Hello,

We build heavy truck diesels and need an oil cooler core for the next one: an insert without a housing, bolted to the inside of the cooler cover and surrounded by the engine's coolant. We will take 20,000 a year. A leaking core is replaced whole.

The cover is settled. Its flat inner face has two 29 mm oil ports, 376 mm apart, with a ring seal in the cover round each. Two M8 threads flank each port, 71 mm apart, on a line square to the line of ports. M8 flange bolts go in from the core's side, and mechanics use a 13 mm half-inch-drive socket, up to 24 mm across. Both sealing faces must lie in one plane within 0.2 mm. Either port may be the inlet.

The jacket leaves 500 mm of length, 160 mm of width and 60 mm of depth from the cover's face. Please stay under 6.5 kg.

Oil flow is about 100 litres a minute at 10 bar. Each core must take a 15 bar proof test without lasting distortion. We need 15 kW out of oil arriving at 120 °C, with coolant at 90 °C. Oil can peak at 150 °C, and cold starts go down to -40 °C. The coolant is water and glycol. Engine vibration reaches 10 g.

We are aiming at a price of 75 euros. We understand that your works and regular suppliers cover casting, machining, extrusion, welding, moulding, sheet pressing, tube work, cold forming, furnace brazing, grinding and plating, so we leave the construction to you.

Regards,
Engine purchasing

The designer's answer:

## What the cover and jacket settle

The ports, bolts and socket shape the ends of the core. I keep a 25 mm circle clear round each bolt. With the bolts 35.5 mm from the port's centre, the metal round a port may reach 35.5 - 12.5 = 23 mm. The wide body must stop 12.5 mm short of the bolt line, so it is 376 - 25 = 351 mm long. Each core end is therefore a round tongue of 23 mm radius on a rectangular body.

The loads are:

- **Oil:** 1 MPa working, 1.5 MPa proof. Annealed stainless 304 yields at about 205 MPa.
- **Vibration:** 5.6 kg of steel x 10 g = 550 N, before copper and oil.
- **Heat:** 15 kW cools 100 l/min of oil by about 5 K, which leaves a mean difference of about 27 K to the coolant.

## Getting heat out of slow oil

Oil gives up heat less readily than coolant, so the oil side needs the extra surface.

| Option, sized to the jacket | Result | Verdict |
|---|---|---|
| 70 round tubes, 8 mm outside and 7 mm inside, on an 11 mm pitch, 450 mm long | 0.69 m² on the oil side; 140 tube ends to seal | Loses |
| Flat finned tubes in aluminium | Annealed 3003 yields near 40 MPa, so walls need about 1.2 mm; eight tubes then make the core 63 mm deep | Loses |
| Flat finned tubes in 0.6 mm stainless | 8 x 40 passages x 11 mm perimeter x 328 mm = 1.15 m² on the oil side | Chosen |
| The same in 0.8 mm stainless | Shells grow from about 4.0 to 5.3 kg; core about 6.9 kg | Too heavy |
| Loose spacer rings between tubes at the ports | 14 more pieces to place and braze | Loses to pressed bosses |

Eight tubes at a 6 mm pitch give about 0.8 m² on the coolant side. They must pass 15,000 / (0.8 x 27) = about 700 W/m²K, which is my starting estimate for this surface. Seven would need about 800. Nine would fit at 59.6 mm deep, but leave only 0.4 mm.

Each pitch holds a 2.6 mm oil passage, two 0.6 mm walls and a 2.2 mm coolant gap. Pressed dimples 1.1 mm high meet tip to tip across the gap.

## Thin walls against 15 bar

A folded fin, brazed to both walls, ties each tube together. Its 0.2 mm webs stand 3.3 mm apart, so they carry 1.5 x 3.3 / 0.2 = 25 MPa at proof. The wall between bonded crests bends at about 1.5 x (3.1 / 0.6)² / 2 = 20 MPa.

The fin must stop before the ports so that oil can spread across the tube. This header is about 9 mm long at the seam, and the bare wall there sees 1.5 x (9 / 0.6)² / 2 = 169 MPa. A header 2 mm longer would reach 252 MPa and yield. I keep it short, which makes the flow less even; that point is still open.

## Closing the duct and holding its far end

The shells' port holes line up into two ducts. A flange closes the front round each oil port, and a cap shuts the rear. Oil pressure pushes the cap away: over the 19.5 mm boss radius that is 1.2 kN at 10 bar and 1.8 kN at proof.

Without a tie, this force would pull on every thin boss and rim seam in turn. A 5.94 mm pin down the duct takes it at 1,790 / 27.7 = 65 MPa. The pin's head sits on a hub pressed into the flange, held by three spokes 6 mm wide and 4 mm thick. If the pin takes the whole thrust, the spokes see about 150 MPa: 135 in bending and 15 in tension. The windows between them leave about 355 mm², so oil passes at 4.7 m/s.

The flange overlaps the first tube's body by 23 mm at the middle, and its turned lip stiffens the outer edge. Bushes lengthen the bolts' grip from 3.8 to 9.8 mm, so a little settling costs less clamping force.

## One shell that finds its own place

Every second shell is turned end for end. Three tabs on each reach round its mate's tongues. On inner shells a collar at one port enters the next tube's plain hole, and the other port does the reverse. One set of tools therefore makes all 14 inner shells, which serves the price.

## Materials and processes

| Piece (per core) | Material | Process | What it asks of the shape |
|---|---|---|---|
| Inner shell (14) | 304, 0.6 mm | Press, pierce, trim from coil | Sloped walls, shallow forms, one thickness |
| End shell (2) | 304, 0.6 mm | The same, in a die without bosses | Flat seats at the ports |
| Turbulator (8) | 304, 0.2 mm | Lance and fold strip, cut to length | Even pitch, flat crests, square ends |
| Flange (2) | 304, 4 mm | Blank, press, pierce, ream; grind after brazing | Generous bends, rounded windows |
| Bolt bush (4) | 304 | Cold-head and pierce | No undercut; a shoulder |
| Tie pin (2) | 304 wire | Cold-head, point, knurl, copper flash | Small head, spare length |
| Rear cap (2) | 304, 4 mm | Blank, press, pierce, ream | Flat land round a sloped recess |

At these volumes press tools pay for themselves. A single grade expands evenly between -40 and 150 °C. Copper filler is cheaper than nickel, and the 75 euro aim decides for it.

We buy in copper foil, paste and wire rings. The bolts and ring seals belong to the engine.

## Building a stack that shrinks

1. Press the pins into the flanges from the front. Set the bushes from behind, and lay the flanges face down on a pegged tray.
2. Lay on the front end shell, then fins and inner shells in turn with foil in the joints, and finish with the rear end shell.
3. Slip the caps over the pins, with a copper ring in each recess.
4. Add a weight plate and braze everything in one vacuum run.
5. Grind both flange faces, with their bushes, into one plane. Leak-test, proof-test, flush and dry.

The 25 foil layers of 0.04 mm let the stack sink 1.0 mm as they melt. The caps must slide down the pins with it, so nothing is riveted. The pins have 0.5 mm of full shank to spare at the start.

## Check against the brief

| Target | Verdict |
|---|---|
| 500 x 160 x 60 mm | Met: 454 x 143 x 53.6 mm |
| 6.5 kg | Met: 5.6 kg of steel and about 0.3 kg of copper |
| Ports, bolts, either inlet | Met: 29 mm ports at 376 mm, holes at 71 mm; both ends alike |
| 24 mm socket | Not shown off centre: 25 mm clear leaves 0.5 mm a side, which the M8 bolt's play in its 9 mm hole can use up, with nothing left for the shells' own tolerance. Closer-fitting bolt holes, or narrower tongues with a shorter body, must win that back |
| Faces in one plane within 0.2 mm | To be tested; rests on grinding the brazed core |
| 10 bar working, 15 bar proof | To be tested: fins, tube walls, pins and spokes work out at up to about 170 MPa at proof, against 205, but bending in the flanges, caps and bosses has still to be worked out before release |
| 10 g | To be tested for fatigue. Average shear across a coolant gap is 550 N / 890 mm² = 0.6 MPa |
| 15 kW at 100 l/min | To be tested |
| -40 to 150 °C, water and glycol | To be tested by thermal cycling |
| 75 euros | Not costed; served by shared shell tools, copper filler and one furnace run |

There are two weak spots, both on the oil side. Oil enters each half of a header at about 5 m/s but moves through the fin at 0.7 m/s, so the outer channels get less than the middle ones. And although the fin ends 0.5 mm from the edge of the flat floor on each side, the sloped walls leave a V-shaped gap 2.9 mm deep at the seam, where some oil slips past. Both cut into the 15 kW. Their cost in heat has to be calculated before the tools are made, and the fin or header changed if too little is left.

design.py (build123d, millimetres) builds the pieces and their assembly, and ends with product, the parts list, where each made piece names the folder of its shop programs. Its other words: bodies: what moves as one, the first standing still; joins: how the copies of a body hold; order: each copy with the way it comes from, and how far; stands: false if it is held, hung or bolted down; mounted: what a wall, door or bench holds; part_of: the larger machine; yearly: how many are made in a year; spec: the ratings, loads, sizes and flows of such a product.

FILE: design.py
"""Stacked-plate engine oil cooler core: eight stainless tubes, copper-brazed in one furnace run."""

from math import radians, tan

from build123d import *


# Stack
TUBES, TUBE_PITCH = 8, 6
PORT_PITCH = 376
OIL_GAP = 2.6
FOIL = 0.04  # copper in each flat joint; the stack settles by it when it melts
BRAZE_PLAY = 0.06  # on the diameter, in a reamed seat
WORKING_BAR, FLOW_BORE = 10, 18  # for about 100 litres of oil a minute
SHAKE_N = 550  # the core's weight at 10 g of engine vibration

# Shells
SHEET = 0.6
BODY_L, BODY_W, CORNER_R = 351, 143, 7
TONGUE_R, NECK_R = 23, 8  # leave 25 mm round each bolt; a half-inch-drive 13 mm socket (ISO 2725-1) is 24 at most
RIM, WALL_ANGLE, SHELL_BEND_R = 3.2, 45, 1
DIMPLE_COLUMNS, DIMPLE_ROWS, DIMPLE_PITCH, DIMPLE_TOP_D = 13, 7, 20, 2.8
DUCT_D, COLLAR_BORE = 29, 26
END_DUCT_D = 30  # takes the flange's hub or the cap's recess
BOSS_R, BOSS_ANGLE, THROAT_R = 19.5, 60, 21  # a cup that rises straight from the rim; the dish narrows into it
COLLAR_TOP_D, COLLAR_H, NEST_R = 26.4, 1.2, 0.6  # centres the next tube by its plain duct hole
TAB_W, TAB_H, TAB_ANGLE = 10, 1.5, 45  # turned down round the mate's tongues
NECK_DIMPLE_X, NECK_DIMPLE_Y = 169, 19  # back the wall where no fin ties it
STOP_X, STOP_Y, STOP_TOP_D, STOP_H = 167, 62, 2, 1  # inward dimples that locate the fin lengthwise
TUBE_H = OIL_GAP + 2 * SHEET
DIMPLE_H = (TUBE_PITCH - TUBE_H) / 2
STACK_H = (TUBES - 1) * TUBE_PITCH + TUBE_H
TAB_PLACES = [Pos(X=end * PORT_PITCH / 2) * Rot(Z=angle) * Pos(X=TONGUE_R) for end, angle in ((1, -TAB_ANGLE), (1, TAB_ANGLE), (-1, 180))]

# Turbulator
FIN_SHEET, FIN_PITCH, FIN_WALLS, FIN_ROW = 0.2, 3.3, 41, 8
FIN_L = 328  # the fin machine cuts it square, so it ends at a narrow header before each port
FIN_SPAN = (FIN_WALLS - 1) * FIN_PITCH

# Flange: held by two M8 flange bolts; the ring seal round the port lies in the engine's cooler cover
PLATE = 4
SKIM = 0.2  # ground off the face after brazing
FLANGE_W, FLANGE_R, FLANGE_CORNER_R = 132, 75, 4
VEE_X, VEE_ANGLE, VEE_R = -36, 6.5, 30
LIP_H, LIP_BEND_R = 12, 4
EAR_X, EAR_R, EAR_H, EAR_RUN = -1, 3, 6, 6
PORT_D, SPOKES, SPOKE_W, WINDOW_R = 29, 3, 6, 1.5
HUB_D, HUB_FLAT_D, HUB_DEPTH, SPOKE_ANGLE, SPOKE_BEND_R = 14.5, 12.5, 5, 37, 3
BOLT_PITCH, BUSH_SEAT_D = 71, 14

# Bolt bush
BOLT_HOLE_D = 9  # ISO 273 medium clearance for M8
BUSH_L, BUSH_CHAMFER = 10, 0.2
BUSH_D = 18  # seats the head of an M8 flange bolt
SPIGOT_D = BUSH_SEAT_D - BRAZE_PLAY

# Rear cap
CAP_PLATE, CAP_R, CAP_L, CAP_TAPER, CAP_CORNER_R = 4, 19, 34, 12, 6
RECESS_D, RECESS_DEPTH, RECESS_ANGLE, RECESS_BEND_R = 16, 3, 35, 4
CORE_H = PLATE + STACK_H + CAP_PLATE

# Tie pin
HEAD_D, HEAD_H, HEAD_R = 10, 2, 0.5
PIN_HOLE_D, UNDER_HEAD_R = 6, 0.2  # reamed H7 in hub and cap
KNURL_D, KNURL_L = 6.08, 3.5  # pressed into the hub
POINT_L, POINT_ANGLE, SPARE_L = 1, 30, 0.5
PIN_D = PIN_HOLE_D - BRAZE_PLAY
SETTLE = (3 * TUBES + 1) * FOIL  # two foils at each fin, one on each side of a tube: the cap starts this much higher on the pin
PIN_L = CORE_H - HUB_DEPTH - RECESS_DEPTH + SETTLE + SPARE_L + POINT_L


def round_form(top_d, height, angle, bend_r, sheet, skin):
    """What lies under a round pressed form: skin is 0 for its hollow side, the sheet's thickness for its raised side."""
    top = top_d / 2 + skin * tan(radians(angle / 2))
    foot = top + height / tan(radians(angle))
    edge = foot + bend_r + sheet
    with BuildPart() as form:
        with BuildSketch(Plane.XZ) as section:
            Polygon((0, -sheet), (edge, -sheet), (edge, skin), (foot, skin), (top, skin + height), (0, skin + height), align=None)
            fillet(section.vertices().sort_by_distance((top, skin + height))[0], bend_r + skin)
            fillet(section.vertices().sort_by_distance((foot, skin))[0], bend_r + sheet - skin)
        revolve(axis=Axis.Z)
    return form.part


def shell_outline(inset=0, tongue_r=TONGUE_R):
    with BuildSketch() as outline:
        Rectangle(BODY_L - 2 * inset, BODY_W - 2 * inset)
        SlotCenterToCenter(PORT_PITCH, 2 * (tongue_r - inset))
        fillet(outline.vertices().sort_by_distance((0, 0))[:4], NECK_R + inset)
        fillet(outline.vertices().group_by(lambda v: abs(v.Y))[-1], CORNER_R - inset)
    return outline.sketch


def tab_form(skin):
    """What lies under a tab. Its bend begins on x = 0, where the mate's edge lies."""
    with BuildPart() as form:
        with BuildSketch(Plane.XZ) as section:
            Polygon((-SHEET, -TAB_H), (NEST_R + skin, -TAB_H), (NEST_R + skin, skin), (-SHEET, skin), align=None)
            fillet(section.vertices().sort_by_distance((NEST_R + skin, skin))[0], NEST_R + skin)
        extrude(amount=TAB_W / 2, both=True)
    return form.part


def shell_form(skin, inner):
    """What lies under a shell's oil side (skin 0) or its coolant side (skin SHEET)."""
    dimple = round_form(DIMPLE_TOP_D, DIMPLE_H, WALL_ANGLE, SHELL_BEND_R, SHEET, skin)
    stop = round_form(STOP_TOP_D, STOP_H, WALL_ANGLE, SHELL_BEND_R, SHEET, SHEET - skin)
    collar = round_form(COLLAR_TOP_D, COLLAR_H, BOSS_ANGLE, NEST_R, SHEET, skin)
    tab = tab_form(skin)
    with BuildPart() as form:
        with BuildSketch(Plane.XY.offset(skin)):
            add(shell_outline(RIM - skin * tan(radians(WALL_ANGLE / 2)), THROAT_R if inner else TONGUE_R))
        extrude(amount=OIL_GAP / 2, taper=90 - WALL_ANGLE)
        fillet(form.faces().sort_by(Axis.Z)[-1].edges(), SHELL_BEND_R + skin)
        if inner:
            with BuildSketch(Plane.XY.offset(skin)):
                with GridLocations(PORT_PITCH, 0, 2, 1):
                    Circle(BOSS_R + skin * tan(radians(BOSS_ANGLE / 2)))
            extrude(amount=OIL_GAP / 2 + DIMPLE_H, taper=90 - BOSS_ANGLE)
            fillet(form.edges(Select.NEW), SHELL_BEND_R + SHEET - skin)
            fillet(form.edges().group_by(Axis.Z)[-1], SHELL_BEND_R + skin)
            with Locations((PORT_PITCH / 2, 0, OIL_GAP / 2 + DIMPLE_H)):
                add(collar)
        extrude(shell_outline().moved(Pos(Z=skin)), amount=-(skin + SHEET))
        rim = form.faces().filter_by(Plane.XY).sort_by(Axis.Z)[1]
        fillet(rim.inner_wires()[0].edges(), SHELL_BEND_R + SHEET - skin)
        with Locations(TAB_PLACES):
            add(tab)
        with Locations((0, 0, OIL_GAP / 2)):
            with GridLocations(DIMPLE_PITCH, DIMPLE_PITCH, DIMPLE_COLUMNS, DIMPLE_ROWS):
                add(dimple)
            with GridLocations(2 * STOP_X, 2 * STOP_Y, 2, 2):
                add(Pos(Z=SHEET) * Rot(X=180) * stop, mode=Mode.SUBTRACT)
            if inner:
                with GridLocations(2 * NECK_DIMPLE_X, 2 * NECK_DIMPLE_Y, 2, 2):
                    add(dimple)
    return form.part


def duct_holes(inner):
    """The x and the diameter of a shell's two holes."""
    return zip((-PORT_PITCH / 2, PORT_PITCH / 2), (DUCT_D, COLLAR_BORE) if inner else (END_DUCT_D, END_DUCT_D))


def make_shell(inner):
    """Half a tube. Its mate is turned end for end, so that their tabs alternate; the rims are brazed on z = 0."""
    outside, inside = shell_form(SHEET, inner), shell_form(0, inner)
    with BuildPart() as shell:
        add(outside)
        add(inside, mode=Mode.SUBTRACT)
        for x, diameter in duct_holes(inner):
            with Locations((x, 0)):
                Hole(diameter / 2, TUBE_PITCH)
    return shell.part


def make_inner_shell():
    """Its bosses and dimples meet those of the next tube; the collar at one end enters that tube's plain hole."""
    return make_shell(inner=True)


def make_end_shell():
    """Flat round the ports, to seat the flanges or the rear caps."""
    return make_shell(inner=False)


def fin_row(shift):
    with BuildPart() as row:
        with BuildSketch(Plane.XZ):
            with Locations([(shift + i * FIN_PITCH, OIL_GAP / 2) for i in range(FIN_WALLS)]):
                Rectangle(FIN_SHEET, OIL_GAP)
            with Locations([(shift + (i + 0.5) * FIN_PITCH, FIN_SHEET / 2 if i % 2 else OIL_GAP - FIN_SHEET / 2) for i in range(-1, FIN_WALLS - 1)]):
                Rectangle(FIN_PITCH, FIN_SHEET)
            with Locations((FIN_SPAN / 2, OIL_GAP / 2)):
                Rectangle(FIN_SPAN + FIN_SHEET, OIL_GAP, mode=Mode.INTERSECT)
        extrude(amount=-FIN_ROW)
    return row.part


def make_turbulator():
    """Offset strip fin: rows of square waves, every second one half a pitch aside. It ties the tube's walls together."""
    rows = fin_row(0), fin_row(FIN_PITCH / 2)
    with BuildPart() as fin:
        add([Pos(Y=i * FIN_ROW) * rows[i % 2] for i in range(FIN_L // FIN_ROW)])
    return fin.part


def flange_form(skin):
    """What lies behind the flange's front (skin 0) or its back (skin PLATE): the lip's radius and the sunken hub."""
    hub = round_form(HUB_FLAT_D, HUB_DEPTH, SPOKE_ANGLE, SPOKE_BEND_R, PLATE, skin)
    with BuildPart() as form:
        with BuildSketch(Plane.XY.offset(skin)) as plan:
            with Locations((VEE_X, 0)):
                Circle(FLANGE_R - skin)
            with Locations((EAR_X - skin, 0)):  # the lip turns square to the sides, and ends in two ears
                Rectangle(2 * FLANGE_R, 2 * (FLANGE_R + LIP_H), align=(Align.MAX, Align.CENTER))
            fillet(plan.vertices().filter_by(lambda v: PLATE < abs(v.Y) < FLANGE_R), EAR_R + skin)
        extrude(amount=2 * LIP_H)
        fillet(form.edges().group_by(Axis.Z)[0].filter_by(lambda e: e.center().X > VEE_X), LIP_BEND_R + PLATE - skin)
        add(hub, mode=Mode.SUBTRACT)
    return form.part


def port_windows():
    with BuildSketch() as windows:
        Circle(PORT_D / 2)
        Circle(HUB_D / 2, mode=Mode.SUBTRACT)
        with PolarLocations(PORT_D / 2, SPOKES, start_angle=180):
            Rectangle(PORT_D, SPOKE_W, mode=Mode.SUBTRACT)
        fillet([v for v in windows.vertices() if abs(v.Y) > SPOKE_W / 4], WINDOW_R)
    return windows.sketch


def make_flange():
    """The port is on the origin; lip and hub rise toward the stack."""
    front, back, windows = flange_form(0), flange_form(PLATE), port_windows()
    side, corner_x, end_x = FLANGE_W / 2, VEE_X + FLANGE_W / 2 * tan(radians(VEE_ANGLE)), VEE_X + FLANGE_R + PLATE
    with BuildPart() as flange:
        add(front)
        add(back, mode=Mode.SUBTRACT)
        with BuildSketch() as plan:
            Polygon((VEE_X, 0), (corner_x, -side), (end_x, -side), (end_x, side), (corner_x, side), align=None)
            fillet(plan.vertices().group_by(Axis.X)[1], FLANGE_CORNER_R)
            fillet(plan.vertices().sort_by(Axis.X)[0], VEE_R)
            add(windows, mode=Mode.SUBTRACT)
            Circle(PIN_HOLE_D / 2, mode=Mode.SUBTRACT)
            with GridLocations(0, BOLT_PITCH, 1, 2):
                Circle(BUSH_SEAT_D / 2, mode=Mode.SUBTRACT)
        extrude(amount=LIP_H, mode=Mode.INTERSECT)
        with BuildSketch(Plane.YZ):  # the lip is lower at the ears
            with BuildLine():
                Polyline((side, EAR_H), (side, LIP_H), (side - EAR_RUN, LIP_H), close=True)
            make_face()
            mirror(about=Plane.YZ)
        extrude(amount=end_x, both=True, mode=Mode.SUBTRACT)
        split(bisect_by=Plane.XY.offset(SKIM))
    return flange.part


def make_bolt_bush():
    """Its spigot ends flush with the flange's face; the bolt's head bears on its back."""
    with BuildPart() as bush:
        with BuildSketch(Plane.XY.offset(SKIM)):
            Circle(SPIGOT_D / 2)
        extrude(amount=PLATE - SKIM)
        with BuildSketch(Plane.XY.offset(PLATE)):
            Circle(BUSH_D / 2)
        extrude(amount=BUSH_L - PLATE)
        Hole(BOLT_HOLE_D / 2)
        ends = bush.edges().filter_by(GeomType.CIRCLE).group_by(Axis.Z)
        chamfer([*ends[0], *ends[-1]], BUSH_CHAMFER)
    return bush.part


def cap_outline():
    with BuildSketch() as outline:
        with BuildLine():
            nose = CenterArc((0, 0), CAP_R, CAP_TAPER - 90, 180 - 2 * CAP_TAPER)
            heel = (nose @ 1).Y + (CAP_L + (nose @ 1).X) * tan(radians(CAP_TAPER))
            Polyline(nose @ 1, (-CAP_L, heel), (-CAP_L, -heel), nose @ 0)
        make_face()
        fillet(outline.vertices().group_by(Axis.X)[0], CAP_CORNER_R)
    return outline.sketch


def cap_form(skin):
    """What lies behind the cap's back (skin 0) or its seat (skin CAP_PLATE)."""
    recess = round_form(RECESS_D, RECESS_DEPTH, RECESS_ANGLE, RECESS_BEND_R, CAP_PLATE, skin)
    with BuildPart() as form:
        with BuildSketch(Plane.XY.offset(skin)):
            Circle(2 * CAP_L)
        extrude(amount=-(skin + CAP_PLATE))
        add(recess)
    return form.part


def make_rear_cap():
    """Shuts a duct and backs the rear shell's neck. Its recess pilots in the duct, and holds the copper ring for the pin."""
    seat, back, outline = cap_form(CAP_PLATE), cap_form(0), cap_outline()
    with BuildPart() as cap:
        add(seat)
        add(back, mode=Mode.SUBTRACT)
        extrude(outline, amount=CAP_PLATE + RECESS_DEPTH, mode=Mode.INTERSECT)
        Hole(PIN_HOLE_D / 2)
    return cap.part


def make_tie_pin():
    """Ties the rear cap to the flange's hub. The knurl keeps the head down on z = 0; the cap sinks along the shank
    as the foils melt, and is brazed to it where it comes to rest."""
    knurl, shank = KNURL_D / 2, PIN_D / 2
    with BuildPart() as pin:
        with BuildSketch(Plane.XZ) as section:
            Polygon((0, -HEAD_H), (HEAD_D / 2, -HEAD_H), (HEAD_D / 2, 0), (knurl, 0), (knurl, KNURL_L), (shank, PLATE),
                    (shank, PIN_L - POINT_L), (shank - POINT_L * tan(radians(POINT_ANGLE)), PIN_L), (0, PIN_L), align=None)
            fillet(section.vertices().sort_by_distance((HEAD_D / 2, -HEAD_H))[0], HEAD_R)
            fillet(section.vertices().sort_by_distance((knurl, 0))[0], UNDER_HEAD_R)
        revolve(axis=Axis.Z)
    return pin.part


if __name__ == "__main__":
    end_shell, inner_shell, turbulator = make_end_shell(), make_inner_shell(), make_turbulator()
    flange, bolt_bush, rear_cap, tie_pin = make_flange(), make_bolt_bush(), make_rear_cap(), make_tie_pin()

    stack = Location((0, 0, BODY_W / 2), (-90, 0, 0))  # on its long edge; z runs from the front shell to the rear
    turned_over, end_for_end = Rot(X=180), Rot(Y=180)
    tubes = [stack * Pos(Z=TUBE_H / 2 + i * TUBE_PITCH) for i in range(TUBES)]
    halves = [tube * side for tube in tubes for side in (end_for_end, Pos())]
    fin_seat = Rot(Z=90) * Pos(-FIN_SPAN / 2, -FIN_L / 2, -OIL_GAP / 2)
    ports = [stack * Rot(Z=angle) * Pos(PORT_PITCH / 2, 0, -PLATE) for angle in (180, 0)]

    assembly = Compound(children=[
        *[half * end_shell for half in (halves[0], halves[-1])],  # End shell
        *[half * inner_shell for half in halves[1:-1]],  # Inner shell
        *[tube * fin_seat * turbulator for tube in tubes],  # Turbulator
        *[port * flange for port in ports],  # Flange
        *[port * Pos(Y=side * BOLT_PITCH / 2) * bolt_bush for port in ports for side in (-1, 1)],  # Bolt bush
        *[port * Pos(Z=CORE_H) * turned_over * rear_cap for port in ports],  # Rear cap
        *[port * Pos(Z=HUB_DEPTH) * tie_pin for port in ports],  # Tie pin
    ])

STAINLESS = "stainless steel 304"
FRONT, REAR = [0, -1, 0], [0, 1, 0]
shells = ["End shell-1", *[f"Inner shell-{i}" for i in range(1, 2 * TUBES - 1)], "End shell-2"]
layers = [copy for i in range(TUBES) for copy in (shells[2 * i], f"Turbulator-{i + 1}", shells[2 * i + 1])]
inlet, outlet = [[side * (PORT_PITCH / 2 + (PORT_D + HUB_D) / 4), -PLATE / 2, BODY_W / 2] for side in (-1, 1)]

product = {
    "name": "Stacked-plate oil cooler core",
    "part_of": "truck diesel engine",
    "yearly": 20000,
    "pieces": {
        "End shell": {"folder": "end_shell", "material": STAINLESS, "finish": "stainless steel"},
        "Inner shell": {"folder": "inner_shell", "material": STAINLESS, "finish": "stainless steel"},
        "Turbulator": {"folder": "turbulator", "material": STAINLESS, "finish": "stainless steel"},
        "Flange": {"folder": "flange", "material": STAINLESS, "finish": "brushed stainless steel"},
        "Bolt bush": {"folder": "bolt_bush", "material": STAINLESS, "finish": "brushed stainless steel"},
        "Rear cap": {"folder": "rear_cap", "material": STAINLESS, "finish": "stainless steel"},
        "Tie pin": {"folder": "tie_pin", "material": STAINLESS, "finish": "copper"},
    },
    "bodies": {"core": []},
    # One vacuum braze. Foil lies in the flat joints, paste at the bushes and hubs, and a ring of 0.8 mm wire
    # round each pin in the cap's recess. The copper melts in and is no piece
    "joins": [
        *[[a, b, "braze"] for a, b in zip(shells, shells[1:])],
        *[[f"Turbulator-{i // 2 + 1}", shell, "braze"] for i, shell in enumerate(shells)],
        *[[f"Bolt bush-{i + 1}", f"Flange-{i // 2 + 1}", "braze"] for i in range(4)],
        *[join for i in (1, 2) for join in (
            [f"Flange-{i}", shells[0], "braze"],
            [f"Rear cap-{i}", shells[-1], "braze"],
            [f"Tie pin-{i}", f"Flange-{i}", "press"],
            [f"Tie pin-{i}", f"Flange-{i}", "braze"],
            [f"Tie pin-{i}", f"Rear cap-{i}", "braze"],
        )],
    ],
    # Stacked face down on a tray with pegs for the bolt holes. A weight plate, with a pocket that keys each cap's heel,
    # follows the stack down in the furnace
    "order": [
        {"put": ["Flange-1", "Flange-2"]},
        {"put": ["Tie pin-1", "Tie pin-2"], "from": FRONT, "travel": 70},
        {"put": [f"Bolt bush-{i + 1}" for i in range(4)], "from": REAR, "travel": 20},
        *[{"put": [layer], "from": REAR, "travel": 60} for layer in layers],
        {"put": ["Rear cap-1", "Rear cap-2"], "from": REAR, "travel": 20},
    ],
    "stands": False, "mounted": ["Flange-1", "Flange-2"],
    "spec": {
        "size": [PORT_PITCH + 2 * (VEE_X + FLANGE_R), CORE_H - SKIM, BODY_W],
        "grams": 5600,
        "loads": [
            *[{"in": shell, "bar": WORKING_BAR} for shell in shells],
            {"on": shells[-1], "newtons": SHAKE_N, "way": [0, 0, -1], "at": [0, STACK_H, BODY_W / 2]},
        ],
        "flows": [{"of": "oil", "bar": WORKING_BAR, "bore": FLOW_BORE, "in": inlet, "out": outlet}],
    },
}
